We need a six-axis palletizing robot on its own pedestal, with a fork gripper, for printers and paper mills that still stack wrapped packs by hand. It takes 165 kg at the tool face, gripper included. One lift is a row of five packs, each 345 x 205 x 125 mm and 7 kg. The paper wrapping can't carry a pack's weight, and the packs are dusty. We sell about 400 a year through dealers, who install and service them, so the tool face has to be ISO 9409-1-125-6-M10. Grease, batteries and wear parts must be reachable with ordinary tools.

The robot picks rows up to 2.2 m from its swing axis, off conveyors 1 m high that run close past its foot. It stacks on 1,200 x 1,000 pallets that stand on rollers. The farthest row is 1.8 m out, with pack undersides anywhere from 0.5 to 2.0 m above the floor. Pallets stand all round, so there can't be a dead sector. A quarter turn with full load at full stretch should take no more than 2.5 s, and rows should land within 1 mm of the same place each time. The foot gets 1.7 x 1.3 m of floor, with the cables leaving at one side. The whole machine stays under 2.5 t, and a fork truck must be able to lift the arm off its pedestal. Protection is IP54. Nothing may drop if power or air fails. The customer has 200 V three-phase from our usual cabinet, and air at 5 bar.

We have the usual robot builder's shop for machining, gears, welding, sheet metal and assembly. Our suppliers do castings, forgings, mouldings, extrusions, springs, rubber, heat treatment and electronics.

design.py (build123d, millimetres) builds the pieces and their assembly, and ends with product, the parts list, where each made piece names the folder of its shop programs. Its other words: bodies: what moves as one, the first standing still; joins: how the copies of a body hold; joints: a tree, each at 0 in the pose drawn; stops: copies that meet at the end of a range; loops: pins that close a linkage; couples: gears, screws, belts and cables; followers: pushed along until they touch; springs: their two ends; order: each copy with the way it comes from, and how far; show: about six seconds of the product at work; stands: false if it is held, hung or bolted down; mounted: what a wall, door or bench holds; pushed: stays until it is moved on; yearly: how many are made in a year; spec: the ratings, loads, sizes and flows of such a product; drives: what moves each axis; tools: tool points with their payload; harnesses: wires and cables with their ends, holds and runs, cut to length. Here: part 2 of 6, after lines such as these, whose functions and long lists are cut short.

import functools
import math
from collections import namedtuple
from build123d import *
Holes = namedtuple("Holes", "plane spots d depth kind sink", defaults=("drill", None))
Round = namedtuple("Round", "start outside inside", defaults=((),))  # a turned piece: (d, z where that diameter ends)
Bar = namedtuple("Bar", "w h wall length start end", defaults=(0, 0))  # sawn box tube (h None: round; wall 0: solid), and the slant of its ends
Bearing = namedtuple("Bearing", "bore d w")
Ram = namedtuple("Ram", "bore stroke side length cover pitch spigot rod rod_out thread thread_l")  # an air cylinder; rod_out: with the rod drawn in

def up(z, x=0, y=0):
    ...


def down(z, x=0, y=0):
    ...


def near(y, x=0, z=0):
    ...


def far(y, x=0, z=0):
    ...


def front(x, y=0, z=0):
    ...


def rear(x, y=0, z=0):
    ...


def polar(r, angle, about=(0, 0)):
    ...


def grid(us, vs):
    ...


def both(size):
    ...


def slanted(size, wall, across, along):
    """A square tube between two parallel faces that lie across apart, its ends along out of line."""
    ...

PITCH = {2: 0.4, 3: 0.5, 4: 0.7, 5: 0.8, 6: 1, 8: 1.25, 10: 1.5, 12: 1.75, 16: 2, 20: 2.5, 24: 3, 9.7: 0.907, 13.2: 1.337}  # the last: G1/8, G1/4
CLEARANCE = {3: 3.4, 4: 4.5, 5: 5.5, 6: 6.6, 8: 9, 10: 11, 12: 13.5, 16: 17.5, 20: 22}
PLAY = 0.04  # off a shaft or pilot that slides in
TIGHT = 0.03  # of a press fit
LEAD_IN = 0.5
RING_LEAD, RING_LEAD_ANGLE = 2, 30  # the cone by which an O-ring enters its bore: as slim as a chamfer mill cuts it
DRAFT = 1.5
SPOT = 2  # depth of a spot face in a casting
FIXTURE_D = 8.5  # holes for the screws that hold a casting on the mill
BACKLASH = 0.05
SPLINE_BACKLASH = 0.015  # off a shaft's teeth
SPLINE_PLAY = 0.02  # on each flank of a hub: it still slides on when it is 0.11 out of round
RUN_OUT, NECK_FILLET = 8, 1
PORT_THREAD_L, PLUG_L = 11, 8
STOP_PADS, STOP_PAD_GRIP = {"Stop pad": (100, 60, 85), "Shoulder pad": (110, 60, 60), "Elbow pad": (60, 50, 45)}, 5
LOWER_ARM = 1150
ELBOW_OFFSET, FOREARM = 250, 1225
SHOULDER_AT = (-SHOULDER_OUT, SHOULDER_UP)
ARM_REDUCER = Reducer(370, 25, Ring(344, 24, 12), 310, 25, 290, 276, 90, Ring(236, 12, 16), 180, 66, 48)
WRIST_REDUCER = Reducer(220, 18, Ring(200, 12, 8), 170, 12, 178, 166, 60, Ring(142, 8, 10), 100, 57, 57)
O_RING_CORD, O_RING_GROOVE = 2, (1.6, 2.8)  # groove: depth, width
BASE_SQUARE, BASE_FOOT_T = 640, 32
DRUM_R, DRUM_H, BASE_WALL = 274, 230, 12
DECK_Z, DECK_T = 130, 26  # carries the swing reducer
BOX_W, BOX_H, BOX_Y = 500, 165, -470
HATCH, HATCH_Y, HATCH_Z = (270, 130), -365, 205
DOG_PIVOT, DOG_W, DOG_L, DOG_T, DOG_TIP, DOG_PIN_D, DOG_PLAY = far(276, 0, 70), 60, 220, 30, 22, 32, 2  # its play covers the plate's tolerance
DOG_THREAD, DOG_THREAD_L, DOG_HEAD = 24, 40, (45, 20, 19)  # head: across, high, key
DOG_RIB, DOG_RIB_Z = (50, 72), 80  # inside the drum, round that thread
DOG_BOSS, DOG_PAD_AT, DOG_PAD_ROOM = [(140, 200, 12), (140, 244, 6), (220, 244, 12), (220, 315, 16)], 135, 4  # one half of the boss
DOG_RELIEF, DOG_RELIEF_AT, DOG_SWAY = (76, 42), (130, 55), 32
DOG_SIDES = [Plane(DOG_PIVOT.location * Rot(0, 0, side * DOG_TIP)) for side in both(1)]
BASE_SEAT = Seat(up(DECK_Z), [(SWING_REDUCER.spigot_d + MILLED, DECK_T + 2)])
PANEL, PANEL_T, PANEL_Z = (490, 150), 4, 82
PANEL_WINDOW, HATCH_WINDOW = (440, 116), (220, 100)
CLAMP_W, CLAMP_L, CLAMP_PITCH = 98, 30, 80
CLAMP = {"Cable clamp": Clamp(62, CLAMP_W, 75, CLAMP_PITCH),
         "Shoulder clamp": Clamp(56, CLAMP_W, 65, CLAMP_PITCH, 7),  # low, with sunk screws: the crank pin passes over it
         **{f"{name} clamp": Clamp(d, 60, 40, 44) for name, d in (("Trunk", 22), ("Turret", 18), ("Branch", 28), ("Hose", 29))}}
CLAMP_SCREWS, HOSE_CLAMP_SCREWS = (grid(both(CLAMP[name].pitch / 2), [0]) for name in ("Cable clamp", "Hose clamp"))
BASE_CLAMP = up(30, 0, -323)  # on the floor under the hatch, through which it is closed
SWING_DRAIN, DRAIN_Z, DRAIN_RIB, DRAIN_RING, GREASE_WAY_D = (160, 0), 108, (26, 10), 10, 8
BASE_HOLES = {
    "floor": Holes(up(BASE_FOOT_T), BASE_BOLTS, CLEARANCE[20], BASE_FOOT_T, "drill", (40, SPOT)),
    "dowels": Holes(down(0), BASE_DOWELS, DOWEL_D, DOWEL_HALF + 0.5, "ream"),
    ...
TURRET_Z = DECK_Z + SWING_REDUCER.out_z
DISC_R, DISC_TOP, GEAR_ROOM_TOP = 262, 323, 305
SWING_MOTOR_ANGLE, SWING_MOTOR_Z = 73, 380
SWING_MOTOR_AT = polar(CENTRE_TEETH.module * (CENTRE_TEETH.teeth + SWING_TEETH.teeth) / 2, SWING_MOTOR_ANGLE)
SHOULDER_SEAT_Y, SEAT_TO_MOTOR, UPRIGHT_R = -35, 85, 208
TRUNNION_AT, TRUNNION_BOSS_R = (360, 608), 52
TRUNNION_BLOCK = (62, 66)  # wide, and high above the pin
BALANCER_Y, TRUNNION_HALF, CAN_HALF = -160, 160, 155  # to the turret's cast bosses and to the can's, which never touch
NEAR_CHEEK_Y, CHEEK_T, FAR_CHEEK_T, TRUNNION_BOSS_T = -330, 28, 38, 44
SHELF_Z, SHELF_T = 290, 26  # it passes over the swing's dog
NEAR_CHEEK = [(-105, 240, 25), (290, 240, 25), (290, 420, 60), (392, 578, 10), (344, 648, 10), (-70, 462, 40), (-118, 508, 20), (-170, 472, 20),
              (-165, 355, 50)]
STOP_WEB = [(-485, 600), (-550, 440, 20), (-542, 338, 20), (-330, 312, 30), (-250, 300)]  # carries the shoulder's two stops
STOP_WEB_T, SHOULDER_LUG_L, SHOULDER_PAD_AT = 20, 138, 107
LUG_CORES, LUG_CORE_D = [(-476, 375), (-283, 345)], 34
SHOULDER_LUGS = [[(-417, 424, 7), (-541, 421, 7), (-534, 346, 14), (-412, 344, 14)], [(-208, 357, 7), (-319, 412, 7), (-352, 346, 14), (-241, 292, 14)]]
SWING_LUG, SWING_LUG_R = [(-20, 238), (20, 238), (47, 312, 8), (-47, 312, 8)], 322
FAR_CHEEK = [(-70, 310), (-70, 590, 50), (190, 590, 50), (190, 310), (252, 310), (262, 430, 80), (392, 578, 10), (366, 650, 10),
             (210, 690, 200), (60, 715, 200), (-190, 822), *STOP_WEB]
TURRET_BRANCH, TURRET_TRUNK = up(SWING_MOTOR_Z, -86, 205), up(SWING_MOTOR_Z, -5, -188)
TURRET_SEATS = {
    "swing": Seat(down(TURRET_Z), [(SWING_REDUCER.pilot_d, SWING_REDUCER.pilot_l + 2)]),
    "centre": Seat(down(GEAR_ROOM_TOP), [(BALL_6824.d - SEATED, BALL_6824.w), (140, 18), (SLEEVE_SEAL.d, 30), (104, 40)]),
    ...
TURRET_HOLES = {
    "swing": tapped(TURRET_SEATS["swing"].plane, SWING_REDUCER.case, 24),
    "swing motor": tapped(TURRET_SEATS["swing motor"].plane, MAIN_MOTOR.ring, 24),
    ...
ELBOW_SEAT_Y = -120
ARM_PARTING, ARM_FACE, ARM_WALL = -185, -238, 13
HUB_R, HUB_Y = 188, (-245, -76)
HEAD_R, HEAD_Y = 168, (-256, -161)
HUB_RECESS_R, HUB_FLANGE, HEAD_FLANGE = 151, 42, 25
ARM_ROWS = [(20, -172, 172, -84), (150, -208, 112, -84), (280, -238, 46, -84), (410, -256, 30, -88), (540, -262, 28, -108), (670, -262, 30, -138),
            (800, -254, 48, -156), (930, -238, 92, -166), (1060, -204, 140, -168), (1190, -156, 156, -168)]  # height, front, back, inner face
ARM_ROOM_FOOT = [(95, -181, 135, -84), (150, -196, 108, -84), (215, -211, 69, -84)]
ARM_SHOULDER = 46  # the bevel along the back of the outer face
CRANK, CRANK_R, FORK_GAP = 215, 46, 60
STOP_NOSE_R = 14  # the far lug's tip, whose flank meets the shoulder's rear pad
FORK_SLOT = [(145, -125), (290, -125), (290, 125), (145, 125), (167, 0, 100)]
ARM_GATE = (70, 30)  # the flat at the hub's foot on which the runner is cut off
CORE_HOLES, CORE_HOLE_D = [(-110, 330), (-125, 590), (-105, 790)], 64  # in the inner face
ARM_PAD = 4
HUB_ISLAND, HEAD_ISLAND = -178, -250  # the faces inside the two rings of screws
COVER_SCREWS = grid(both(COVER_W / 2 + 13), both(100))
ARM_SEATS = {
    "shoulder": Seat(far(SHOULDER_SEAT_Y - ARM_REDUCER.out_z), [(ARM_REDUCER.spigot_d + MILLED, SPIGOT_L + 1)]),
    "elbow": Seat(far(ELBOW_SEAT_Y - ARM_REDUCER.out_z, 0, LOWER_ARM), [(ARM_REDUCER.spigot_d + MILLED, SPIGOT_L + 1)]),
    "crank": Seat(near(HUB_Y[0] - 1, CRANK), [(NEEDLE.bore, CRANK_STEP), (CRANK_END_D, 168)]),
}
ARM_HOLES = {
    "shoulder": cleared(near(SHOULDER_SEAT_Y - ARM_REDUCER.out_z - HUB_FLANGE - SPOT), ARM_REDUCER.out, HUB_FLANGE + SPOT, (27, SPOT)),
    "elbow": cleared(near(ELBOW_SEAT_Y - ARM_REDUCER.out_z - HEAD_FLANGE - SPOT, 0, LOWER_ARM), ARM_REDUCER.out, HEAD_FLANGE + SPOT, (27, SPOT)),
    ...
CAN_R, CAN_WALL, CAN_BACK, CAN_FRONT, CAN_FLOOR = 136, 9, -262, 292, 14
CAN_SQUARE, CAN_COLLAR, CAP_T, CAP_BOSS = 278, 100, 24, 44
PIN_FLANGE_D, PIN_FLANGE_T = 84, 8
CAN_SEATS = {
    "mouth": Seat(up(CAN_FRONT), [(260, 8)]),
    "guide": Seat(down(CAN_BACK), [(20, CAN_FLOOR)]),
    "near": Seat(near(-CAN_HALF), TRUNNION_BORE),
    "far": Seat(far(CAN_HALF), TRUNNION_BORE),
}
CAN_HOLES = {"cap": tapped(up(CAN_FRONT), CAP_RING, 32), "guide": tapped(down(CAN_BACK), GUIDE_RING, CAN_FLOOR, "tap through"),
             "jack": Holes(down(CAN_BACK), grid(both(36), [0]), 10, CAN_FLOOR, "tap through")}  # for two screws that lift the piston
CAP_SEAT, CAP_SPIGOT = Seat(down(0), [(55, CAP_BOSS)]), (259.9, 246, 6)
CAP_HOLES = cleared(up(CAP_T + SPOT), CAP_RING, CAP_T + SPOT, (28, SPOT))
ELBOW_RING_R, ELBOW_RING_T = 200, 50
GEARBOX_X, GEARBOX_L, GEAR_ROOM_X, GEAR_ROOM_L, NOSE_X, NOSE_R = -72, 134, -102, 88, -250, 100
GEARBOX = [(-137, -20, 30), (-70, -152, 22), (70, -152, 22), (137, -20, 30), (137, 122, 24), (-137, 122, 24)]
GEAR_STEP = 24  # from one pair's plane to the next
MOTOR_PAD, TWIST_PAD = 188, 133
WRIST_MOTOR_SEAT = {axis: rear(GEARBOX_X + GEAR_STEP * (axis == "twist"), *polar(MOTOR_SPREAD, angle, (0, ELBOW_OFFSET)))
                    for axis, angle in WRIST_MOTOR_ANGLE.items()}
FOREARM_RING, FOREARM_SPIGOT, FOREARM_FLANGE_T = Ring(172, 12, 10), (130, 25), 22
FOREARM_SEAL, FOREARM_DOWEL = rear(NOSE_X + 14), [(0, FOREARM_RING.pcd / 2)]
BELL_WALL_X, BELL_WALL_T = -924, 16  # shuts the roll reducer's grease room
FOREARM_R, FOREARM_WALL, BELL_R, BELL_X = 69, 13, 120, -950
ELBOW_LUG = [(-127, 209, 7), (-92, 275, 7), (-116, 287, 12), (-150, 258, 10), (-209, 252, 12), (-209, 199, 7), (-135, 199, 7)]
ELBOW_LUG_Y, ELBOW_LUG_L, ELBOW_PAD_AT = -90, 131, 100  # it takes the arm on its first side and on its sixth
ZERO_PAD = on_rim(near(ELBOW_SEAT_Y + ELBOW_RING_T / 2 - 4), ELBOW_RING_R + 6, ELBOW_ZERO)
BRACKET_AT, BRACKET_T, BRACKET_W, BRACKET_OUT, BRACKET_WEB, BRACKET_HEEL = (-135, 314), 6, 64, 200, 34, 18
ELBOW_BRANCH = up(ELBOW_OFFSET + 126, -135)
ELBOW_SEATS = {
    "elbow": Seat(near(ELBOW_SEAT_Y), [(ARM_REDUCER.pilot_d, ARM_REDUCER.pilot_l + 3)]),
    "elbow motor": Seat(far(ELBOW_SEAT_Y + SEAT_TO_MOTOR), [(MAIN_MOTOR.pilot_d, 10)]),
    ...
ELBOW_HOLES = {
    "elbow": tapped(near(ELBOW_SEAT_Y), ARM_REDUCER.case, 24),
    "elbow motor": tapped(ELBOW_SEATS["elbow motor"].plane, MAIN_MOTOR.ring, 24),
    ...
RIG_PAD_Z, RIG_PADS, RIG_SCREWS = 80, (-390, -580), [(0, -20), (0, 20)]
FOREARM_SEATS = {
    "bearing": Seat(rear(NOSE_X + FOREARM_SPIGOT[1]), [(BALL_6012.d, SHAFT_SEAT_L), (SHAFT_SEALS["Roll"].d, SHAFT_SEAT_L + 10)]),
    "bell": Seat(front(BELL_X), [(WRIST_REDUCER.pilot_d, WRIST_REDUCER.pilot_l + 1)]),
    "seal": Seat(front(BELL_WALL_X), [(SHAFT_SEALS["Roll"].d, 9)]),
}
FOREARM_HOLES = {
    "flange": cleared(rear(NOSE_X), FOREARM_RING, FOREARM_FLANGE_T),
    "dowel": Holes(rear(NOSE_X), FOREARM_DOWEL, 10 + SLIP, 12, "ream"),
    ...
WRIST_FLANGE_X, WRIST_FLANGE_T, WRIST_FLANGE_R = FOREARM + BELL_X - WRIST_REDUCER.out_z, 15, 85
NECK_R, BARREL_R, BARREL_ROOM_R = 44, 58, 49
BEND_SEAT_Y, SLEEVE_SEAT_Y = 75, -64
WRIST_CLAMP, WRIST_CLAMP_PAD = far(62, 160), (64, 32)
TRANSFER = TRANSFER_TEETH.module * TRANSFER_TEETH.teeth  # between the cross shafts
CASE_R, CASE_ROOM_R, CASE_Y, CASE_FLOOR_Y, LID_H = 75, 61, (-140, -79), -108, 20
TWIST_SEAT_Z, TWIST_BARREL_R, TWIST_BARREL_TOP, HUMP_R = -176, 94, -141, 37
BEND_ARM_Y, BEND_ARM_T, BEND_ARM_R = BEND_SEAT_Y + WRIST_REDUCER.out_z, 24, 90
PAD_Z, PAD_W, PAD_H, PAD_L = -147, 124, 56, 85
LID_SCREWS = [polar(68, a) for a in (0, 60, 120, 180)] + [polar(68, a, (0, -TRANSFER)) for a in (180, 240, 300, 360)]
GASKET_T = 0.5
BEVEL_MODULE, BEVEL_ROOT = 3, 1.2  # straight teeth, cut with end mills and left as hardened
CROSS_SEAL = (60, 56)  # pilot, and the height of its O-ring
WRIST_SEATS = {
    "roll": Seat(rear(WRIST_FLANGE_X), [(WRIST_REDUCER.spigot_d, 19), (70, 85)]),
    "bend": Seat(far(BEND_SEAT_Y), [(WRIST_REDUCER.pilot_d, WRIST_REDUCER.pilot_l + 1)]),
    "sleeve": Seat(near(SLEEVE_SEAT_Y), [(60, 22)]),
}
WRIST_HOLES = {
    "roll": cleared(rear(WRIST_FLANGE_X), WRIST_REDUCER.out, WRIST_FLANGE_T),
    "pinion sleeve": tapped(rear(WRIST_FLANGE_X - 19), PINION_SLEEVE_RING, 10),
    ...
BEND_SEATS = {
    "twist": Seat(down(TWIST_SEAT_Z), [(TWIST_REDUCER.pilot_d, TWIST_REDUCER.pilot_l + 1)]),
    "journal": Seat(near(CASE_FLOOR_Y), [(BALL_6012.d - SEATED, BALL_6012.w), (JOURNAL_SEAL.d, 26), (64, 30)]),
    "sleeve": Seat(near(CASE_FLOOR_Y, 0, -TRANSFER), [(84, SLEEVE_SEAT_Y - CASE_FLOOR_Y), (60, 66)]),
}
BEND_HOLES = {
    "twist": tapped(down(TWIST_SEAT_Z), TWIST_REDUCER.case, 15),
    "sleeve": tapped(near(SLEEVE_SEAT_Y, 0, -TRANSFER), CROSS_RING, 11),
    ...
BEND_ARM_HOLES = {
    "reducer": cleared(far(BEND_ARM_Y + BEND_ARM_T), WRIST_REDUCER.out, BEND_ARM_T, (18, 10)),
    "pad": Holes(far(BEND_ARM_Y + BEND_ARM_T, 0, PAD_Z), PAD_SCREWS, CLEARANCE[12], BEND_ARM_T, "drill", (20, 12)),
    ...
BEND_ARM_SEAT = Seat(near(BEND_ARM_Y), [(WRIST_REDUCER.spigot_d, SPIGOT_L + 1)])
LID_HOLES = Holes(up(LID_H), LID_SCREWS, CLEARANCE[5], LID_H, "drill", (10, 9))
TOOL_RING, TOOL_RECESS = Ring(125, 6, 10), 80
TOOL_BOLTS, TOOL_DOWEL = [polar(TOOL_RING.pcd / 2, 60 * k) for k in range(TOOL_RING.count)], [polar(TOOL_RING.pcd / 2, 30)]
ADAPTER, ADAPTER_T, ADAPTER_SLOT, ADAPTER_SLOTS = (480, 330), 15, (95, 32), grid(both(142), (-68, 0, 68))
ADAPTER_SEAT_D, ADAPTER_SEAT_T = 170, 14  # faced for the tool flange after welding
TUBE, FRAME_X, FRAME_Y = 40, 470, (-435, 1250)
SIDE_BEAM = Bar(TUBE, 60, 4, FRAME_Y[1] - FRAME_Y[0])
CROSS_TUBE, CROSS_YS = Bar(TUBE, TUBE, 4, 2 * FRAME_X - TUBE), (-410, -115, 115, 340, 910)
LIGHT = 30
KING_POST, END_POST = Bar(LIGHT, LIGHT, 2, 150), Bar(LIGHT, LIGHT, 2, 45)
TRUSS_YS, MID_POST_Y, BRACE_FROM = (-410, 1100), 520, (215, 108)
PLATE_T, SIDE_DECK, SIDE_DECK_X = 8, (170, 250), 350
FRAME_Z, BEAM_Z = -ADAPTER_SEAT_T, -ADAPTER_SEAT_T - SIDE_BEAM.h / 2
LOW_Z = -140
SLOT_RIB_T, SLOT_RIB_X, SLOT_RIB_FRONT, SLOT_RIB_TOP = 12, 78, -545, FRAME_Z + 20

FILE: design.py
WING_X, WING_INSIDE, WING_YS, WING_STEP_Y = 570, 506, (-456, -50), -250
WING_WINDOWS = [((534, -382), (52, 96)), ((542, -232), (42, 84)), ((542, -128), (42, 72))]  # middle, size
HANGER, HANGER_Y = Bar(LIGHT, LIGHT, 2, FRAME_Z - SIDE_BEAM.h - LOW_Z), -310
WING_RUNG = Bar(LIGHT, LIGHT, 2, WING_X - FRAME_X)
RUNG_Z = FRAME_Z - LIGHT / 2 - 6
WING_RAIL = slanted(25, 2, CROSS_YS[2] - LIGHT / 2 - WING_YS[1], RUNG_Z - LOW_Z + PLATE_T / 2)
CENTRING_D, ADAPTER_DOWEL = 25, [(x, -y) for x, y in TOOL_DOWEL]
ADAPTER_HOLES = {"screws": Holes(up(ADAPTER_SEAT_T), TOOL_BOLTS, CLEARANCE[TOOL_RING.screw], ADAPTER_SEAT_T),
                 "dowel": Holes(up(ADAPTER_SEAT_T), ADAPTER_DOWEL, 10 - TIGHT, ADAPTER_T, "ream"),
                 "centre": Holes(up(ADAPTER_SEAT_T), [(0, 0)], CENTRING_D, ADAPTER_T, "ream"),
                 "fixture": Holes(up(ADAPTER_T), grid(both(140), both(147)), FIXTURE_D, ADAPTER_T)}
CENTRING_BOSS = Round(-12, [(CENTRING_D - PLAY, 0), (TOOL_RECESS - PLAY, 7.5)])
TRUSS_DROP, CHORD_Z = KING_POST.length - END_POST.length, FRAME_Z + KING_POST.length - 18
CHORDS = [slanted(LIGHT, 2, abs(y) - LIGHT, -TRUSS_DROP) for y in TRUSS_YS]
CHORD_SLOPE = math.radians(CHORDS[1].end)
MID_POST = Bar(LIGHT, LIGHT, 2, CHORD_Z - FRAME_Z + (MID_POST_Y - LIGHT / 2) * math.tan(CHORD_SLOPE) - LIGHT / 2 / math.cos(CHORD_SLOPE),
               end=CHORDS[1].end)
BRACE = slanted(LIGHT, 2, FRAME_X - LIGHT / 2 - BRACE_FROM[0], MID_POST_Y - BRACE_FROM[1])._replace(start=0)
VALVE_BOX, VALVE_BOX_AT, VALVE_FOOT_T = (250, 80, 205), (-265, -498), 6
VALVE_BOX_SCREWS = grid([0], (-36, 60))
SLOT_RIB_HOLES = Holes(Plane((VALVE_BOX_AT[1], SLOT_RIB_TOP, SLOT_RIB_T / 2), (0, 0, 1), (0, 1, 0)), VALVE_BOX_SCREWS, 6, 12, "tap")
# On its back are the sockets of nine inputs, and the knob and gauge of the top clamp's regulator
VALVE_BACK, INPUT_SOCKETS, REGULATOR_AT = far(VALVE_BOX[1] / 2 + 12), grid((30, 8, -14), (-70, -92, -114)), [(-70, -80), (-70, -140)]
VALVE_INLET, AIR_THREAD, AIR_THREAD_L, CHECK_VALVE_L = rear(VALVE_BOX[0] / 2, 8, 95), (13.2, PITCH[13.2]), 9, 30
# The gripper's underside: jaws, top clamp and fork
PACK, PACKS = (205, 345, 125), 5
GUIDED, GUIDED_STROKE, GUIDED_PLATE_T, GUIDED_RODS = (112, 48, 95), 50, 12, grid((-39, 0, 39), [0])  # the body across, thick and long
GUIDED_TRAVEL = GUIDED_STROKE - 10  # to the packs; the rest of the stroke is left to squeeze them
GUIDED_OUT = GUIDED_TRAVEL + 10 + GUIDED_PLATE_T
GUIDED_BACK = Holes(down(-GUIDED[2]), grid(both(48), both(15)), 8, 14, "tap")
GUIDED_PLATE = Holes(up(GUIDED_OUT), grid(both(20), [0]), 8, GUIDED_PLATE_T, "tap through")
# Of each pair of cylinders one has its switch where the pair is open, the other where it stands on the packs: with none there it runs past
SWITCH, SWITCH_BOSS, SWITCH_GROOVE_X, SWITCH_AT = (4, 22), 6, 8, {"open": -81, "closed": GUIDED_TRAVEL - 81}
SWITCH_NECK, SWITCH_SCREW = (3, 1), Holes(up(0), [(0, 8)], 2, SWITCH[0], "tap through")
PACK_SENSOR = (34, 20, 8)
SENSOR_HOLES = Holes(down(-TUBE / 2, CROSS_TUBE.length / 2 + 30), grid(both(12.7), [0]), 3, CROSS_TUBE.wall, "tap through")
PRESS_SCREWS = [(v, u) for u, v in GUIDED_BACK.spots]
JAW_T, JAW_TOP, JAW_W, JAW_WINDOW, JAW_WINDOW_Z = 12, FRAME_Z - 4, 1040, (330, 80), -100
JAW_BEAM = Bar(TUBE, TUBE, 5, 860)  # takes the cylinders' moment out to the guide blocks
PRESS_PAD, PRESS_T, SPONGE_T = (860, 200), 8, 10
PACK_TOP = FRAME_Z - GUIDED[2] - GUIDED_OUT - PRESS_T - SPONGE_T
LINING, LINING_T = (JAW_W - 10, PACK[2] - 15), 3
JAW_Y = PACK[1] / 2 + LINING_T
RAIL, RAIL_Y, BLOCK = (20, 17.5, 1120), 315, (44, 77, 30)  # size 20 profile rail
NUT_BAR, NUT_BAR_T = (RAIL[2], 20), 8
RAIL_PITCH = 60
NUT_BAR_HOLES = Holes(down(0), [(RAIL_PITCH * k, 0) for k in range(-9, 10)], 5, NUT_BAR_T, "tap through")
RAIL_HOLES = Holes(down(-SIDE_BEAM.h / 2, RAIL_Y - FRAME_Y[0]), NUT_BAR_HOLES.spots, 6, SIDE_BEAM.wall)
# A flat bar is welded under each side beam; both are then milled in one set-up, with an edge for the rail to lie against
RAIL_SEAT, RAIL_SEAT_T = (30, 8), 5
RAIL_SEAT_HOLES = RAIL_HOLES._replace(plane=up(RAIL_SEAT_T), depth=RAIL_SEAT_T)
JAW_BLOCK_Y = 133
BLOCKS_AT, BLOCK_HOLES = grid(both(FRAME_X), both(85)), Holes(up(BLOCK[2]).rotated((0, 0, 90)), grid(both(16), both(18)), 5, 8, "tap")
EAR_LEG, EAR_T, EAR_W = 70, 15, 60  # an angle with its corner on the x axis: one leg lies under the guide block, the other on the jaw
EAR_HOLES = {"block": Holes(near(0, 0, JAW_Y - JAW_BLOCK_Y), BLOCK_HOLES.spots, 6, EAR_T),
             "jaw": Holes(down(0, 0, 42), grid(both(18), both(15)), 8, EAR_T, "tap through")}
FORK_STROKE, CARRIAGE, CARRIAGE_Y, CARRIAGE_T = 350, (1000, 260), 720, 6
BLOCK_LANE = 50  # milled across the carriage's plate after welding
CARRIAGE_HOLES = Holes(up(CARRIAGE_T), [(x + u, y + v) for x, y in BLOCKS_AT for u, v in BLOCK_HOLES.spots], CLEARANCE[5], CARRIAGE_T)
CARRIAGE_Z = FRAME_Z - SIDE_BEAM.h - RAIL_SEAT_T - BLOCK[2]
JAW_HOLES = Holes(up(JAW_T, 0, CARRIAGE_Z - EAR_HOLES["jaw"].plane.origin.Y),
                  [(x + u, v) for x in both(FRAME_X) for u, v in EAR_HOLES["jaw"].spots], CLEARANCE[8], JAW_T)
FORK_H, FORK_Y = CARRIAGE_Z - CARRIAGE_T - PACK_TOP + PACK[2] + 1, 596
# The tines are solid bars, screwed on with no weld near them: 205 N give 38 MPa in what the front screw leaves of the section,
# and the even share of packs and top clamp 12
TINE, TINES = Bar(30, 20, 0, 470, 45), 10
TINE_XS, TINE_SCREWS = [(k - (TINES - 1) / 2) * PACK[0] / 2 for k in range(TINES)], both(14)
FORK_BEAM, FORK_RIB_T = Bar(60, 40, 4, CARRIAGE[0]), 12  # takes the tines' moment out to the ribs under the guide blocks
TINE_HOLES = Holes(down(-TINE.h / 2, TINE.length - FORK_BEAM.w / 2), grid(TINE_SCREWS, [0]), CLEARANCE[6], TINE.h, "drill", (11, 6))
FORK_BEAM_HOLES = Holes(down(-FORK_BEAM.h / 2, FORK_BEAM.length / 2), grid(TINE_XS, TINE_SCREWS), CLEARANCE[6], FORK_BEAM.wall)
TINE_BAR, TINE_BAR_T = (FORK_BEAM.length - 40, 44), 8
TINE_BAR_HOLES = Holes(down(0), FORK_BEAM_HOLES.spots, 6, TINE_BAR_T, "tap through")
LUG_T = 12
FORK_RAM = Ram(40, FORK_STROKE, 54, 105 + FORK_STROKE, 32, 38, (35, 20), 16, 50, (12, 1.25), 38)  # ISO 15552
JAW_RAM = Ram(32, GUIDED_STROKE, 46, 94 + GUIDED_STROKE, 28, 32.5, (30, 18), 12, 26, (10, 1.25), 32)  # ISO 15552
ROD_WASHER = Bearing(13, 35, 5)  # DIN 6340, on each side of the lug: the nut's 12.5 kN press on the aluminium with 19 MPa
JAW_WASHER = Bearing(10.5, 28, 4)
FORK_CYLINDER_X, FORK_CYLINDER_Y = 525, 770
FORK_SWITCH_AT, JAW_SWITCH_AT = {"in": -52, "out": -52 - FORK_STROKE}, {"open": -97, "closed": GUIDED_TRAVEL - 97}
GUARD_RAIL = Bar(LIGHT, LIGHT, 2, FORK_CYLINDER_Y + 10 - CROSS_YS[2] - LIGHT / 2)  # beside the way of the fork's rod
# The jaws' cylinders lie on top of the frame, each on a deck of its own; a lug of the jaw reaches up through that to the rod
JAW_RAM_X, JAW_RAM_Z, JAW_LUG_W, JAW_MOUNT_W = 95, 30, 40, 54
JAW_LUG_IN = JAW_T + 2
JAW_RAM_Y = JAW_Y + JAW_LUG_IN + LUG_T + JAW_WASHER.w + JAW_RAM.rod_out + GUIDED_TRAVEL
JAW_DECK_XS, JAW_DECK_YS = (48, 255), (ADAPTER[1] / 2, 424)
JAW_DECK_NOTCH, JAW_DECK_WINDOW, JAW_DECK_WINDOW_AT = (JAW_LUG_W + 12, 82), (108, 150), (176, 337)
PORT_THREAD, PORT_L, THROTTLE_H, THROTTLE_OUT = (9.7, PITCH[9.7]), 6, 14, 22  # G1/8; the height and reach of the throttle's hose outlet
JAW_PORTS = Holes(far(JAW_RAM.side / 2), grid([0], (JAW_RAM.cover / 2, JAW_RAM.length - JAW_RAM.cover / 2)), PORT_THREAD[0], PORT_L + 1)
FORK_PORTS = Holes(far(FORK_RAM.side / 2), grid([0], (FORK_RAM.cover / 2, FORK_RAM.length - FORK_RAM.cover / 2)),
                   AIR_THREAD[0], AIR_THREAD_L + 1)  # G1/4
HOSE_POST_X, HOSE_POST_W, HOSE_Z, HOSE_RISE = 22, 44, 72, 5
HOSE_POST_HOLES = Holes(down(0, HOSE_POST_X + 14, HOSE_Z).rotated((0, 0, 90 + HOSE_RISE)), HOSE_CLAMP_SCREWS, 6, LUG_T, "tap through")


# ================================================================ features
def outline(plane, corners):
    """A polygon on a plane; a third number rounds that corner."""
    with BuildSketch(plane) as sketch:
        Polygon(*[c[:2] for c in corners], align=None)
        for u, v, r in (c for c in corners if len(c) == 3):
            fillet(sketch.vertices().sort_by_distance((u, v, 0))[0], r)
    return sketch.sketch


def oblong(plane, w, h, r):
    with BuildSketch(plane) as sketch:
        RectangleRounded(w, h, r)
    return sketch.sketch


def discs(plane, d, spots=((0, 0),)):
    with BuildSketch(plane) as sketch:
        with Locations(*spots):
            Circle(d / 2)
    return sketch.sketch


def slots(plane, length, w, spots=((0, 0),), turn=0):
    with BuildSketch(plane) as sketch:
        with Locations(*spots):
            SlotOverall(length, w, rotation=turn)
    return sketch.sketch


def turned(profile, plane=Plane.XY, mode=Mode.ADD):
    """Revolves (r, z) corners about the plane's normal."""
    revolve(outline(Plane(plane.origin, plane.x_dir, -plane.y_dir), profile), Axis(plane.origin, plane.z_dir), mode=mode)


def sleeve(d, bore, start, end, plane=Plane.XY, mode=Mode.ADD):
    turned([(bore / 2, start), (d / 2, start), (d / 2, end), (bore / 2, end)], plane, mode)


def slab(sketch, height, edge=0, draft=DRAFT, mode=Mode.ADD):
    """A cast wall or boss: drafted, with its far edge rounded."""
    with BuildPart(mode=Mode.PRIVATE) as lump:
        extrude(sketch, height, taper=draft)
        if edge:
            fillet(lump.faces().sort_by(Axis((0, 0, 0), sketch.face().normal_at() * height))[-1].edges(), edge)
    add(lump.part, mode=mode)


def blend(r=8):
    """The cast fillet where the last feature meets the rest."""
    fillet(edges(Select.NEW), r)


def stepped(start, steps, side=1):
    """The (r, z) line of a stepped outside (side 1) or bore (side -1), with a lead-in on every free edge."""
    line, radii = [], [d / 2 for d, _ in steps]
    for k, (r, (_, end)) in enumerate(zip(radii, steps)):
        before, after = (LEAD_IN if not 0 <= n < len(steps) or side * (r - radii[n]) > LEAD_IN else 0 for n in (k - 1, k + 1))
        line += [(r - side * before, start), (r, start + before)] if before else [(r, start)]
        line += [(r, end - after), (r - side * after, end)] if after else [(r, end)]
        start = end
    return line


def lines_of(size, spur=None):
    """Outside and inside line of a turned piece, both from its start to its end; a rim for teeth keeps its corners."""
    inside = stepped(size.start, size.inside, -1) if size.inside else [(0, size.start), (0, size.outside[-1][1])]
    tip = spur.module * (spur.teeth / 2 + 1) if spur else 0
    return [(tip if r == tip - LEAD_IN else r, z) for r, z in stepped(size.start, size.outside)], inside


def turn_blank(outside, inside):
    turned(outside + inside[::-1])


def bore(*seats):
    for seat in seats:
        r, top = seat.steps[0][0] / 2, -LEAD_IN
        line = [(0, 0), (r + LEAD_IN, 0)]
        for d, depth in seat.steps:
            line, top = line + [(d / 2, top), (d / 2, -depth)], -depth
        turned(line + [(0, top)], seat.plane, Mode.SUBTRACT)


def pilot_drill(holes):
    """Diameter and depth of the drill that goes before a tap or reamer."""
    if "ream" in holes.kind:
        return round(holes.d) - (0.2 if holes.d <= 13 else 0.5), holes.depth + 2
    return round(holes.d - PITCH[holes.d] + 0.01, 1), holes.depth + 2 * PITCH[holes.d]


def drill(*patterns):
    cuts = []
    for holes in patterns:
        r, depth = holes.d / 2, holes.depth
        line = [(0, 0), (holes.sink[0] / 2, 0), (holes.sink[0] / 2, -holes.sink[1]), (r, -holes.sink[1])] if holes.sink else [(0, 0), (r, 0)]
        line += [(r, -PORT_THREAD_L if holes.kind == "tap port" else -depth)]
        if holes.kind in ("tap", "tap port", "ream"):
            d, depth = pilot_drill(holes)
            line += [(d / 2, line[-1][1]), (d / 2, -depth)]
            depth += d / 2 / math.tan(math.radians(70))
        with BuildPart(mode=Mode.PRIVATE) as hole:
            turned(line + [(0, -depth)])
        cuts += [holes.plane.location * Pos(*spot) * hole.part for spot in holes.spots]
    if cuts:
        add(cuts, mode=Mode.SUBTRACT)


def pierce(d, spots, thickness):
    extrude(discs(Plane.XY, d, spots), thickness, mode=Mode.SUBTRACT)


def hex_socket(key, top, depth):
    with BuildSketch(up(top)) as socket:
        RegularPolygon(key / 2, 6, major_radius=False)
    extrude(socket.sketch, -depth, mode=Mode.SUBTRACT)


def keyway_top(key):
    return key.shaft / 2 - key.sunk + key.h + 0.3


def keyway(key, start, end):
    """Broached through a hub, on +x."""
    extrude(outline(up(start), [(0, -key.w / 2), (keyway_top(key), -key.w / 2), (keyway_top(key), key.w / 2), (0, key.w / 2)]), end - start,
            mode=Mode.SUBTRACT)


def key_plane(key, z):
    return Plane((key.shaft / 2 - key.sunk, 0, z), (0, 0, 1), (1, 0, 0))


def key_seat(key, z):
    extrude(slots(key_plane(key, z), key.length, key.w), key.h, mode=Mode.SUBTRACT)


def half_gap(module, teeth, r, backlash=BACKLASH):
    """Half the angle of an involute tooth gap at radius r, in degrees."""
    pitch_r, pressure = module * teeth / 2, math.radians(20)
    here = math.acos(min(1, pitch_r * math.cos(pressure) / r))
    return math.degrees((math.pi / 2 + backlash) / teeth - math.tan(pressure) + pressure + math.tan(here) - here)


def toothed_blank(size, spur):
    """A turned hub in a rim of involute teeth with rounded roots; the first gap lies on +x."""
    m, pitch_r, step = spur.module, spur.module * spur.teeth / 2, 360 / spur.teeth
    root, low, tip = pitch_r - 1.25 * m, pitch_r - 0.85 * m, pitch_r + m
    flank = [(root, half_gap(m, spur.teeth, low) - math.degrees(0.27 * m / root))] + [(r, half_gap(m, spur.teeth, r)) for r in (low, pitch_r, tip)]
    rising, falling = [polar(r, a) for r, a in flank], [polar(r, step - a) for r, a in flank]
    with BuildLine(mode=Mode.PRIVATE) as tooth:
        RadiusArc(*rising[:2], 0.5 * m)
        ThreePointArc(*rising[1:])
        Line(rising[3], falling[3])
        ThreePointArc(*falling[1:])
        RadiusArc(*falling[:2], -0.5 * m)
        Line(falling[0], polar(root, step + flank[0][1]))
    outside, inside = lines_of(size)
    turn_blank([(min(r, root - 1), z) for r, z in outside if r != tip], inside)
    with BuildSketch(up(spur.start)) as rim:
        make_face([edge.rotate(Axis.Z, k * step) for k in range(spur.teeth) for edge in tooth.edges()])
        Circle(root - 2, mode=Mode.SUBTRACT)
    extrude(rim.sketch, spur.end - spur.start)


def spline_flanks(spline, play=0, points=3):
    """The rising and falling flank of each tooth in turn; the first gap lies on +x."""
    m, step = spline.module, 360 / spline.teeth
    radii = [m * (spline.teeth / 2 - 1.25 + 2.4 * k / (points - 1)) for k in range(points)]
    flank = [(r, half_gap(m, spline.teeth, r, SPLINE_BACKLASH) - math.degrees(play / r)) for r in radii]
    return [side for k in range(spline.teeth)
            for side in ([polar(r, k * step + a) for r, a in flank], [polar(r, (k + 1) * step - a) for r, a in flank[::-1]])]


def splined(spline, hub=False):
    """Broached through a hub, or hobbed on a shaft, which has a neck before it for the hob to run out in."""
    flanks = spline_flanks(spline, SPLINE_PLAY * hub)
    start = spline.start if hub else spline.start - RUN_OUT / 2
    if not hub:
        r = neck_r(spline)
        turned([(r, -RUN_OUT, NECK_FILLET), (r + 2, -RUN_OUT), (r + 2, 0), (r, 0, NECK_FILLET)], up(spline.start), Mode.SUBTRACT)
    with BuildSketch(up(start)) as cut:
        if not hub:
            Circle(spline.module * (spline.teeth / 2 + 2))
        with BuildLine():
            for flank, following in zip(flanks, flanks[1:] + flanks[:1]):
                ThreePointArc(*flank)
                Line(flank[-1], following[0])
        make_face(mode=Mode.ADD if hub else Mode.SUBTRACT)
    extrude(cut.sketch, spline.end - start, mode=Mode.SUBTRACT)


def neck_r(spline):
    return spline.module * (spline.teeth / 2 - 1.4)


def bevel_cone(gear):
    """Pitch angle in radians, and the distance from apex to heel."""
    return math.atan2(gear.teeth, gear.mate), BEVEL_MODULE * math.hypot(gear.teeth, gear.mate) / 2


def bevel_flank(gear):
    """(across, above the pitch cone) of one flank at the heel: root, foot, pitch line and tip."""
    m, teeth = BEVEL_MODULE, gear.teeth / math.cos(bevel_cone(gear)[0])
    pitch_r = m * teeth / 2
    curve = [polar(r, half_gap(m, teeth, r)) for r in (pitch_r - 0.68 * m, pitch_r, pitch_r + 1.15 * m)]
    return [(curve[0][1] - 0.05 * m, -BEVEL_ROOT * m)] + [(across, r - pitch_r) for r, across in curve]


def bevel_lines(gear):
    """Outside and inside line of the blank; the apex is the origin and the hub points to +z."""
    angle, heel = bevel_cone(gear)
    toe = 1 - gear.face / heel
    on_cone = lambda share, high: (share * (heel * math.sin(angle) + high * math.cos(angle)),
                                   share * (heel * math.cos(angle) - high * math.sin(angle)))
    tip, back = on_cone(toe, BEVEL_MODULE), on_cone(1, -1.6 * BEVEL_MODULE)
    nose = (tip[0] - 0.6, tip[1])
    floor = math.floor(on_cone(toe, -BEVEL_ROOT * BEVEL_MODULE)[1]) + 7 * (gear.teeth > gear.mate)  # a wheel is dished, to clear the twist pinion
    rim = on_cone(toe, -BEVEL_MODULE)
    dish = [nose, (rim[0] - (1 if gear.inside else 3), floor)]
    inside = stepped(floor, gear.inside, -1) if gear.inside else [(0, floor), (0, gear.hub[-1][1])]
    return [tip, on_cone(1, BEVEL_MODULE), back, (gear.hub[0][0] / 2, back[1])] + stepped(back[1], gear.hub)[2:], dish + inside


def bevel_teeth(gear):
    """Straight gaps that run to the apex, the first on +x."""
    angle, heel = bevel_cone(gear)
    along, sections = Vector(math.sin(angle), 0, math.cos(angle)), []
    for share in (0.88 - gear.face / heel, 1.05):
        flank = [(high * share, across * share) for across, high in bevel_flank(gear)]
        other = [(x, -y) for x, y in flank]
        with BuildSketch(Plane(along * heel * share, (along.Z, 0, -along.X), along)) as section:
            with BuildLine():
                Polyline(other[1], other[0], flank[0], flank[1])
                ThreePointArc(*flank[1:])
                Line(flank[3], other[3])
                ThreePointArc(*other[1:])
            make_face()
        sections.append(section.sketch)
    gap = loft(sections, ruled=True, mode=Mode.PRIVATE)
    add([Rot(0, 0, k * 360 / gear.teeth) * gap for k in range(gear.teeth)], mode=Mode.SUBTRACT)


# ================================================================ families of pieces
def turned_piece(size, *holes):
    with BuildPart() as piece:
        turn_blank(*lines_of(size))
        drill(*holes)
    return piece.part


def spur_gear(size, spur, key):
    with BuildPart() as gear:
        toothed_blank(size, spur)
        keyway(key, size.start, size.outside[-1][1])
    return gear.part


def sawn(bar):
    """A length of tube along x from 0; its ends slant toward its height."""
    high = bar.h or bar.w
    start, end = (math.tan(math.radians(a)) * high for a in (bar.start, bar.end))
    with BuildPart() as tube:
        with BuildSketch(Plane.YZ.offset(-high)):
            if not bar.wall:
                Rectangle(bar.w, bar.h)
            elif bar.h:
                RectangleRounded(bar.w, bar.h, 1.5 * bar.wall)
                RectangleRounded(bar.w - 2 * bar.wall, bar.h - 2 * bar.wall, bar.wall / 2, mode=Mode.SUBTRACT)
            else:
                Circle(bar.w / 2)
                Circle(bar.w / 2 - bar.wall, mode=Mode.SUBTRACT)
        extrude(amount=bar.length + 2 * high)
        extrude(outline(Plane.XZ, [(-start, -high), (bar.length - end, -high), (bar.length + end, high), (start, high)]), bar.w, both=True,
                mode=Mode.INTERSECT)
    return tube.part


def machined(skin, room, seats, holes, sleeve_mouth=None):
    with BuildPart() as casting:
        add(skin)
        add(room, mode=Mode.SUBTRACT)
        bore(*seats)
        if sleeve_mouth:
            r = CROSS_SEAL[0] / 2
            turned([(0, 0), (r + RING_LEAD * math.tan(math.radians(RING_LEAD_ANGLE)), 0), (r, -RING_LEAD), (0, -RING_LEAD)], sleeve_mouth, Mode.SUBTRACT)
        drill(*holes)
    return casting.part


# ================================================================ base and turret
@functools.cache
def base_skin():
    with BuildPart() as base:
        slab(oblong(Plane.XY, BASE_SQUARE, BASE_SQUARE, 30), BASE_FOOT_T, 4)
        turned([(0, 10), (DRUM_R + 12, 10), (DRUM_R + 12, BASE_FOOT_T - 1), (DRUM_R, BASE_FOOT_T + 6, 10), (DRUM_R - 4, DRUM_H, 4), (0, DRUM_H)])
        slab(outline(Plane.XY, [(-BOX_W / 2 - 4, BOX_Y + 6, 14), (BOX_W / 2 + 4, BOX_Y + 6, 14), (BOX_W / 2 + 4, -370, 40), (185, -300, 40),
                                (185, -150, 14), (-185, -150, 14), (-185, -300, 40), (-BOX_W / 2 - 4, -370, 40)]), BOX_H, 6)
        blend()
        extrude(oblong(near(BOX_Y, 0, PANEL_Z), *PANEL, 8), -22)
        blend(4)
        slab(oblong(up(BOX_H - 5, 0, HATCH_Y), HATCH[0] + 2, HATCH[1] + 2, 16), HATCH_Z - BOX_H + 5)
        blend()
        slab(outline(up(BASE_FOOT_T - 6), DOG_BOSS + [(-x, *rest) for x, *rest in DOG_BOSS[::-1]]), DRUM_H - BASE_FOOT_T + 1, 3)
        length, wide, high = STOP_PADS["Stop pad"]
        extrude(outline(near(DOG_PIVOT.origin.Y), dog_pocket()), -wide, mode=Mode.SUBTRACT)
        for side, lying in zip(both(1), DOG_SIDES):  # a bay for each pad
            foot, front_t, back_t = length / 2 + DOG_PAD_ROOM - DOG_PAD_AT, side * (DOG_W / 2 - DOG_PAD_ROOM), side * (DOG_W / 2 + high)
            bay = [(front_t, foot), (back_t, foot, 3), (back_t, -DRUM_H), (front_t, -DRUM_H)]
            extrude(outline(lying.offset((DOG_T - wide) / 2 - DOG_PAD_ROOM / 2), bay), wide, lying.z_dir, mode=Mode.SUBTRACT)
            extrude(oblong(far(DOG_PIVOT.origin.Y, side * DOG_RELIEF_AT[0], DOG_RELIEF_AT[1]), *DOG_RELIEF, 12), wide, mode=Mode.SUBTRACT)
    return base.part

def dog_pocket():
    """Its sides slope as the dog lies, and stand back for the pads' stroke."""
    tip = math.radians(DOG_TIP)
    side = [((z - DOG_PIVOT.origin.Z) * math.tan(tip) + (DOG_W / 2 + DOG_SWAY) / math.cos(tip), z) for z in (BASE_FOOT_T + 2, DRUM_H)]
    half = [(*side[0], 8), side[1]]
    return half + [(-x, *rest) for x, *rest in half[::-1]]


@functools.cache
def base_room():
    inner, under = DRUM_R - BASE_WALL - 4, DECK_Z - DECK_T
    with BuildPart() as room:
        extrude(outline(up(BASE_WALL), [(-238, BOX_Y + 22, 10), (238, BOX_Y + 22, 10), (238, -376, 30), (168, -306, 30), (168, -200), (-168, -200),
                                        (-168, -306, 30), (-238, -376, 30)]), BOX_H - 2 * BASE_WALL)
        sleeve(2 * DRUM_R, 0, 0, BOX_H, mode=Mode.SUBTRACT)
        turned([(0, DECK_Z), (175, DECK_Z), (182, DECK_Z - 8), (inner - 2, DECK_Z - 8, 10), (inner + 1, DRUM_H + 1), (0, DRUM_H + 1)])
        turned([(0, -5), (inner + 2, -5), (inner - 1, under, 12), (0, under)])
        extrude(oblong(near(-170, 0, 56), 280, 80, 20), 130)  # cable way under the deck
        extrude(oblong(near(BOX_Y - 5, 0, PANEL_Z), *PANEL_WINDOW, 12), -35)
        extrude(oblong(up(HATCH_Z + 5, 0, HATCH_Y), *HATCH_WINDOW, 14), -70)
        slab(oblong(down(under + 1, SWING_DRAIN[0] + 45), 120, DRAIN_RIB[0], 12), DRAIN_RIB[1] + 1, 4, 5, Mode.SUBTRACT)
        slab(oblong(near(DOG_PIVOT.origin.Y, 0, DOG_RIB_Z), *DOG_RIB, 20), DOG_THREAD_L, 4, mode=Mode.SUBTRACT)
        slab(oblong(BASE_CLAMP.offset(-20), CLAMP["Branch clamp"].w + 6, CLAMP_L + 6, 8), 20, mode=Mode.SUBTRACT)
    return room.part


def make_base():
    return machined(base_skin(), base_room(), [BASE_SEAT], BASE_HOLES.values())


@functools.cache
def turret_skin():
    seat = far(SHOULDER_SEAT_Y, *SHOULDER_AT)
    with BuildPart() as turret:
        turned([(0, TURRET_Z), (DISC_R, TURRET_Z), (DISC_R - 3, DISC_TOP, 16), (96, DISC_TOP, 8), (84, 344, 6), (0, 344)])
        slab(outline(near(0), FAR_CHEEK), -FAR_CHEEK_T, 7)
        slab(outline(near(NEAR_CHEEK_Y), NEAR_CHEEK), CHEEK_T, 7)
        # Shelf that carries the near cheek
        extrude(outline(up(SHELF_Z), [(-100, NEAR_CHEEK_Y - 8), (280, NEAR_CHEEK_Y - 8), (250, -40), (-170, -170)]), SHELF_T)
        blend()
        for x in (-70, 225):
            extrude(outline(rear(x), [(NEAR_CHEEK_Y - 8, SHELF_Z + 10), (-90, SHELF_Z + 10), (-90, 312), (-250, 345, 60),
                                      (NEAR_CHEEK_Y - 8, 392)]), 20)
        extrude(outline(rear(-170), [(20, 310), (185, 310), (175, 335), (75, 400, 80), (20, 500)]), 40)  # buttress of the upright
        blend()
        turned([(0, 0), (UPRIGHT_R - 1, 0, 3), (UPRIGHT_R, -SHOULDER_SEAT_Y), (UPRIGHT_R - 1, 76, 12), (0, 76)], seat)
        turned([(0, 53), (156, 53, 8), (172, 80), (0, 80)], seat, Mode.SUBTRACT)
        slab(oblong(seat.offset(50), MOTOR_PAD, MOTOR_PAD, 20), SEAT_TO_MOTOR - 50)
        blend()
        slab(oblong(up(300, *SWING_MOTOR_AT), MOTOR_PAD, MOTOR_PAD, 20), SWING_MOTOR_Z - 300)
        for plane, clamp in ((TURRET_BRANCH, "Turret clamp"), (TURRET_TRUNK, "Trunk clamp")):
            slab(oblong(plane.offset(-70), CLAMP[clamp].w + 6, CLAMP_L + 6, 8), 70)
        slab(outline(near(0), STOP_WEB + [(-190, 310), (-190, 490)]), STOP_WEB_T, 3)
        for lug in SHOULDER_LUGS:
            slab(outline(near(0), lug), SHOULDER_LUG_L, 3)
        slab(outline(rear(DISC_R - 14), SWING_LUG), SWING_LUG_R - DISC_R + 14, draft=0)
        for name in ("near trunnion", "far trunnion"):
            boss = TURRET_SEATS[name].plane
            turned([(0, 0), (TRUNNION_BOSS_R - 1, 0, 4), (TRUNNION_BOSS_R, -TRUNNION_BOSS_T), (0, -TRUNNION_BOSS_T)], boss)
            block = Plane(boss.origin + (0, 0, TRUNNION_BLOCK[1] / 2), boss.x_dir, boss.z_dir).offset(-TRUNNION_BOSS_T)
            slab(oblong(block, *TRUNNION_BLOCK, 6), TRUNNION_BOSS_T - 10, 3)
    return turret.part


@functools.cache
def turret_room():
    with BuildPart() as room:
        turned([(0, TURRET_Z - 5), (212, TURRET_Z - 5), (211, GEAR_ROOM_TOP, 8), (0, GEAR_ROOM_TOP)])
        extrude(discs(up(SWING_MOTOR_Z + 5, *SWING_MOTOR_AT), 92), -125)
        extrude(discs(TURRET_SEATS["shoulder motor"].plane.offset(5), 100), -SEAT_TO_MOTOR)
        extrude(discs(near(FAR_CHEEK_T + 5), LUG_CORE_D, LUG_CORES), FAR_CHEEK_T + SHOULDER_LUG_L + 10)
    return room.part


def make_turret():
    return machined(turret_skin(), turret_room(), TURRET_SEATS.values(), TURRET_HOLES.values())


# ================================================================ lower arm
def arm_section(z, front_x, back_x, inner, wall=0):
    """The beam across at height z, widest at the parting; with a wall, the room inside it."""
    face, r, slope = ARM_FACE + wall, 20 - wall, (inner - ARM_PARTING) * math.tan(math.radians(2 * DRAFT))
    corners = [(front_x + 10 + wall, face, r), (back_x - ARM_SHOULDER - wall / 2, face, r), (back_x - wall - 0.5, ARM_PARTING - 12 + wall / 4, r),
               *[(back_x, ARM_PARTING)] * (not wall), (back_x - slope - wall, inner - wall, min(r, 12)),
               (front_x + slope + wall, inner - wall, min(r, 12)), (front_x + wall, ARM_PARTING - wall / 2)]
    return outline(up(z), corners)


def hub_profile(r, ys, face_y, flange, island):
    """A hub about y, as (r, y): the reducer's recess on the inner side, the screws' groove and its island outside."""
    outer, inner = ys
    groove, mid = face_y - flange - SPOT, ARM_REDUCER.out.pcd / 2
    return [(0, island), (mid - 19, island, 4), (mid - 17, groove, 2), (mid + 17, groove, 2), (r - 24, outer, 4), (r - 3, outer, 12),
            (r, ARM_PARTING),
            (r - 0.03 * (inner - ARM_PARTING), inner, 4), (HUB_RECESS_R + 2, inner, 2), (HUB_RECESS_R, face_y - 3, 3), (141, face_y - 3),
            (140, face_y), (0, face_y)]


@functools.cache
def lower_arm_skin():
    hubs = [(far(0), HUB_R, HUB_Y, ARM_SEATS["shoulder"], HUB_FLANGE, HUB_ISLAND),
            (far(0, 0, LOWER_ARM), HEAD_R, HEAD_Y, ARM_SEATS["elbow"], HEAD_FLANGE, HEAD_ISLAND)]
    with BuildPart() as arm:
        loft([arm_section(*row) for row in ARM_ROWS])
        lug, nose = (outline(near(ARM_PARTING), [(60, 172), (60, -172), (CRANK + 76, 0, r)]) for r in (CRANK_R, STOP_NOSE_R))
        slab(lug, ARM_PARTING - HUB_Y[0] - 4, 8)
        slab(nose, ARM_PARTING - HUB_Y[1] + 4, 8)
        slab(discs(near(ARM_FACE, CRANK), PIN_FLANGE_D + 2), ARM_FACE - HUB_Y[0] + 1)
        for name in ("cover", "lower clamp", "upper clamp"):
            plane = ARM_HOLES[name].plane.offset(-ARM_PAD - 8)
            for pad in (discs(plane, 22, COVER_SCREWS) if name == "cover" else oblong(plane, CLAMP_W + 4, CLAMP_L + 4, 6)).faces():
                slab(pad, ARM_PAD + 8)
                blend(3)
        for plane, r, ys, seat, flange, island in hubs:
            sleeve(2 * r - 22, 0, -300, 0, plane, Mode.SUBTRACT)
            turned(hub_profile(r, ys, seat.plane.origin.Y, flange, island), plane)
        for half in both(ARM_GATE[1] / 2):
            slab(oblong(near(ARM_PARTING, 0, 8 - HUB_R), ARM_GATE[0] + 10, 20, 4), half)
    return arm.part


@functools.cache
def lower_arm_room():
    with BuildPart() as room:
        loft([arm_section(*row, ARM_WALL) for row in ARM_ROOM_FOOT + ARM_ROWS[2:-1]], ruled=True)
        sleeve(2 * HUB_R - 10, 0, -300, 0, far(0), Mode.SUBTRACT)
        sleeve(2 * HEAD_R + 4, 0, -300, 0, far(0, 0, LOWER_ARM), Mode.SUBTRACT)
        extrude(discs(near(ARM_PARTING - 15), CORE_HOLE_D, CORE_HOLES), -150, taper=DRAFT)
        extrude(outline(near(BALANCER_Y + FORK_GAP / 2), FORK_SLOT), FORK_GAP)  # fork for the balancer's eye
    return room.part


def make_lower_arm():
    return machined(lower_arm_skin(), lower_arm_room(), ARM_SEATS.values(), ARM_HOLES.values())


# ================================================================ balancer
@functools.cache
def balancer_can_skin():
    with BuildPart() as can:
        turned([(0, CAN_BACK), (50, CAN_BACK), (54, CAN_BACK + 3), (CAN_R, CAN_BACK + 3, 22), (CAN_R, CAN_FRONT - 10), (0, CAN_FRONT - 10)])
        slab(oblong(up(CAN_FRONT), CAN_SQUARE, CAN_SQUARE, 62), -50)
        loft([oblong(up(CAN_FRONT - 50), CAN_SQUARE - 2.7, CAN_SQUARE - 2.7, 61), oblong(up(CAN_FRONT - CAN_COLLAR), 2 * CAN_R + 2, 2 * CAN_R + 2,
            CAN_R - 4)], ruled=True)
        for side in ("near", "far"):
            turned([(0, 0), (40, 0, 3), (52, -34), (0, -34)], CAN_SEATS[side].plane)
            blend()
    return can.part


@functools.cache
def balancer_can_room():
    with BuildPart() as room:
        turned([(0, CAN_BACK + CAN_FLOOR), (CAN_R - CAN_WALL, CAN_BACK + CAN_FLOOR, 12), (CAN_R - CAN_WALL, CAN_FRONT + 5), (0, CAN_FRONT + 5)])
    return room.part


def make_balancer_can():
    return machined(balancer_can_skin(), balancer_can_room(), CAN_SEATS.values(), CAN_HOLES.values())


@functools.cache
def balancer_cap_skin():
    with BuildPart() as cap:
        slab(oblong(Plane.XY, CAN_SQUARE, CAN_SQUARE, 62), CAP_T + SPOT, 4)
        turned([(0, CAP_T), (110, CAP_T), (50, CAP_BOSS, 10), (0, CAP_BOSS)])
    return cap.part


def make_balancer_cap():
    with BuildPart() as cap:
        add(balancer_cap_skin())
        sleeve(*CAP_SPIGOT[:2], -CAP_SPIGOT[2], 0)
        bore(CAP_SEAT)
        drill(CAP_HOLES)
    return cap.part


# ================================================================ elbow housing and forearm
@functools.cache
def elbow_housing_skin():
    axis = front(GEARBOX_X, 0, ELBOW_OFFSET)
    with BuildPart() as housing:
        turned([(0, 0), (ELBOW_RING_R, 0), (ELBOW_RING_R - 2, ELBOW_RING_T, 12), (0, ELBOW_RING_T)], far(ELBOW_SEAT_Y))
        slab(outline(axis, GEARBOX), GEARBOX_L, 16)
        turned([(0, 100), (NOSE_R + 6, 100), (NOSE_R, GEARBOX_X - NOSE_X), (0, GEARBOX_X - NOSE_X)], axis)
        blend()
        # Web from the ring to the gear case
        slab(outline(near(ELBOW_SEAT_Y + 4), [(-100, -110, 20), (-178, -70, 40), (-200, 60, 60), (-200, 270, 20), (-100, 270, 20)]), -40, 10)
        extrude(outline(rear(-176), [(-85, -70), (56, 110), (-85, 110)]), 18)
        extrude(outline(rear(-126), [(-85, -90), (58, 110), (-85, 110)]), 18)
        blend()
        slab(oblong(far(ELBOW_SEAT_Y + 45), MOTOR_PAD, MOTOR_PAD, 20), SEAT_TO_MOTOR - 45)
        blend(4)
        slab(oblong(WRIST_MOTOR_SEAT["twist"].offset(-GEAR_STEP - 2), TWIST_PAD, TWIST_PAD, 34), GEAR_STEP + 2)
        slab(outline(near(ELBOW_LUG_Y), ELBOW_LUG), ELBOW_LUG_L, 3)
        slab(oblong(ZERO_PAD.offset(-10), 28, 40, 6), 10, 2, 10)
        slab(oblong(near(-125, *BRACKET_AT), BRACKET_W, 36, 8), 15)
        blend(4)
        slab(oblong(ELBOW_BRANCH.offset(-10), 64, 34, 8), 10)
        blend(4)
    return housing.part


@functools.cache
def elbow_housing_room():
    axis = front(GEAR_ROOM_X, 0, ELBOW_OFFSET)
    with BuildPart() as room:
        extrude(outline(axis, [(-112, 20, 30), (-42, -128, 30), (42, -128, 30), (112, 20, 30), (112, 100, 30), (-112, 100, 30)]), GEAR_ROOM_L)
        fillet(room.edges().filter_by(Plane.YZ), 6)
        for plane in WRIST_MOTOR_SEAT.values():
            extrude(discs(plane.offset(5), 70), -60)
        extrude(discs(ELBOW_SEATS["elbow motor"].plane.offset(5), 100), -SEAT_TO_MOTOR)
    return room.part


def make_elbow_housing():
    return machined(elbow_housing_skin(), elbow_housing_room(), ELBOW_SEATS.values(), ELBOW_HOLES.values())


@functools.cache
def forearm_skin():
    spigot_r, back, flange = (FOREARM_SPIGOT[0] - PLAY) / 2, NOSE_X + FOREARM_SPIGOT[1], NOSE_X - FOREARM_FLANGE_T
    with BuildPart() as forearm:
        turned([(0, back), (spigot_r - LEAD_IN, back), (spigot_r, back - LEAD_IN), (spigot_r, NOSE_X), (NOSE_R, NOSE_X), (NOSE_R, flange),
                (77, flange), (77, flange - 3), (75, flange - 12), (75, -380, 200), (FOREARM_R, -480, 200), (FOREARM_R, -830, 60),
                (92, -868, 20), (96, -892, 6), (BELL_R, -900, 12), (BELL_R, BELL_X, 2), (0, BELL_X)], rear(0))
        for x in RIG_PADS:
            slab(oblong(up(50, x), 50, 66, 10), RIG_PAD_Z - 50)
            blend()
    return forearm.part


@functools.cache
def forearm_room():
    inner, wall = FOREARM_R - FOREARM_WALL, BELL_WALL_X + BELL_WALL_T
    with BuildPart() as room:
        turned([(0, -220), (42, -220), (42, -270, 20), (inner, -310, 20), (inner, -840, 60), (78, -885, 20), (78, wall, 8),
                (42, wall), (42, BELL_WALL_X), (78, BELL_WALL_X, 2), (78, BELL_X - 5), (0, BELL_X - 5)], rear(0))
    return room.part


def make_forearm():
    d, (deep, wide) = FOREARM_SPIGOT[0], O_RING_GROOVE
    with BuildPart() as forearm:
        add(machined(forearm_skin(), forearm_room(), FOREARM_SEATS.values(), FOREARM_HOLES.values()))
        sleeve(d + 1, d - 2 * deep, -wide / 2, wide / 2, FOREARM_SEAL, Mode.SUBTRACT)
    return forearm.part


# ================================================================ wrist
@functools.cache
def wrist_body_skin():
    back = WRIST_FLANGE_X - WRIST_FLANGE_T
    with BuildPart() as body:
        turned([(0, SLEEVE_SEAT_Y), (BARREL_R, SLEEVE_SEAT_Y, 8), (BARREL_R, BEND_SEAT_Y - 23, 4), (WRIST_REDUCER.flange_d / 2, BEND_SEAT_Y - 23, 4),
                (WRIST_REDUCER.flange_d / 2, BEND_SEAT_Y), (0, BEND_SEAT_Y)], far(0))
        turned([(0, 0), (NECK_R, 0), (NECK_R, 158, 20), (59, 184, 10), (59, back - 3), (62, back - 3), (62, back), (WRIST_FLANGE_R, back),
                (WRIST_FLANGE_R, WRIST_FLANGE_X), (0, WRIST_FLANGE_X)], rear(0))
        with BuildSketch(rear(20)):
            Ellipse(56, 36)
        extrude(amount=168)
        extrude(oblong(WRIST_CLAMP, *WRIST_CLAMP_PAD, 6), -20)
    return body.part


@functools.cache
def wrist_body_room():
    with BuildPart() as room:
        turned([(0, -44), (BARREL_ROOM_R, -44, 6), (BARREL_ROOM_R, BEND_SEAT_Y + 5), (0, BEND_SEAT_Y + 5)], far(0))
        turned([(0, 0), (36.5, 0), (36.5, 134), (32, 140), (32, WRIST_FLANGE_X + 5), (0, WRIST_FLANGE_X + 5)], rear(0))
    return room.part


def make_wrist_body():
    return machined(wrist_body_skin(), wrist_body_room(), WRIST_SEATS.values(), WRIST_HOLES.values(), WRIST_HOLES["sleeve"].plane)


def gear_case(plane, r):
    """The oval round the two transfer gears."""
    return slots(plane, TRANSFER + 2 * r, 2 * r, [(0, -TRANSFER / 2)], 90)


@functools.cache
def bend_housing_skin():
    with BuildPart() as housing:
        turned([(0, TWIST_SEAT_Z), (TWIST_BARREL_R, TWIST_SEAT_Z), (TWIST_BARREL_R - 1, TWIST_BARREL_TOP, 10), (40, -122), (0, -122)])
        slab(gear_case(near(CASE_Y[0]), CASE_R), CASE_Y[0] - CASE_Y[1], 10)
        turned([(0, -85), (49, -85), (49, -52, 6), (HUMP_R, -44, 4), (HUMP_R, 42, 16), (0, 42)], far(0, 0, -TRANSFER))
        extrude(oblong(far(BEND_ARM_Y, 0, PAD_Z), PAD_W, PAD_H, 8), -PAD_L)
        for end in ("grease", "outlet"):
            slab(discs(BEND_HOLES[f"twist {end}"].plane.offset(-16), 22), 16, 2)
        sleeve(2 * TWIST_BARREL_R + 4, 0, 0, 20, BEND_SEATS["twist"].plane, Mode.SUBTRACT)
    return housing.part


@functools.cache
def bend_housing_room():
    with BuildPart() as room:
        turned([(0, -44), (30.5, -44), (30.5, 33, 10), (0, 33)], far(0, 0, -TRANSFER))
        turned([(0, -150), (32, -150), (32, -131), (24, -122), (0, -122)])
        slab(gear_case(near(CASE_Y[0] - 5), CASE_ROOM_R + 1), CASE_Y[0] - 5 - CASE_FLOOR_Y, 3)
    return room.part


def make_bend_housing():
    return machined(bend_housing_skin(), bend_housing_room(), BEND_SEATS.values(), BEND_HOLES.values(), BEND_HOLES["sleeve"].plane)


@functools.cache
def bend_arm_skin():
    with BuildPart() as arm:
        with BuildSketch(near(BEND_ARM_Y), mode=Mode.PRIVATE) as shape:
            Circle(BEND_ARM_R)
            Polygon(polar(BEND_ARM_R - 1, 190), (-PAD_W / 2, TWIST_SEAT_Z - 2), (PAD_W / 2, TWIST_SEAT_Z - 2), polar(BEND_ARM_R - 1, -10), align=None)
            fillet(shape.vertices().group_by(Axis.Y)[0], 10)
        slab(shape.sketch, -BEND_ARM_T, 4)
    return arm.part


def make_bend_arm():
    with BuildPart() as arm:
        add(bend_arm_skin())
        bore(BEND_ARM_SEAT)
        drill(*BEND_ARM_HOLES.values())
    return arm.part


@functools.cache
def gear_lid_skin():
    with BuildPart() as lid:
        slab(gear_case(Plane.XY, CASE_R), LID_H, 7)
        slab(gear_case(Plane.XY, CASE_ROOM_R), LID_H - 6, 5, 5, Mode.SUBTRACT)
    return lid.part


def make_gear_lid():
    with BuildPart() as lid:
        add(gear_lid_skin())
        drill(LID_HOLES)
    return lid.part


def make_lid_gasket():
    with BuildPart() as gasket:
        extrude(gear_case(Plane.XY, CASE_R), GASKET_T)
        extrude(gear_case(Plane.XY, CASE_ROOM_R + 1), GASKET_T, mode=Mode.SUBTRACT)
        pierce(CLEARANCE[5], LID_SCREWS, GASKET_T)
    return gasket.part
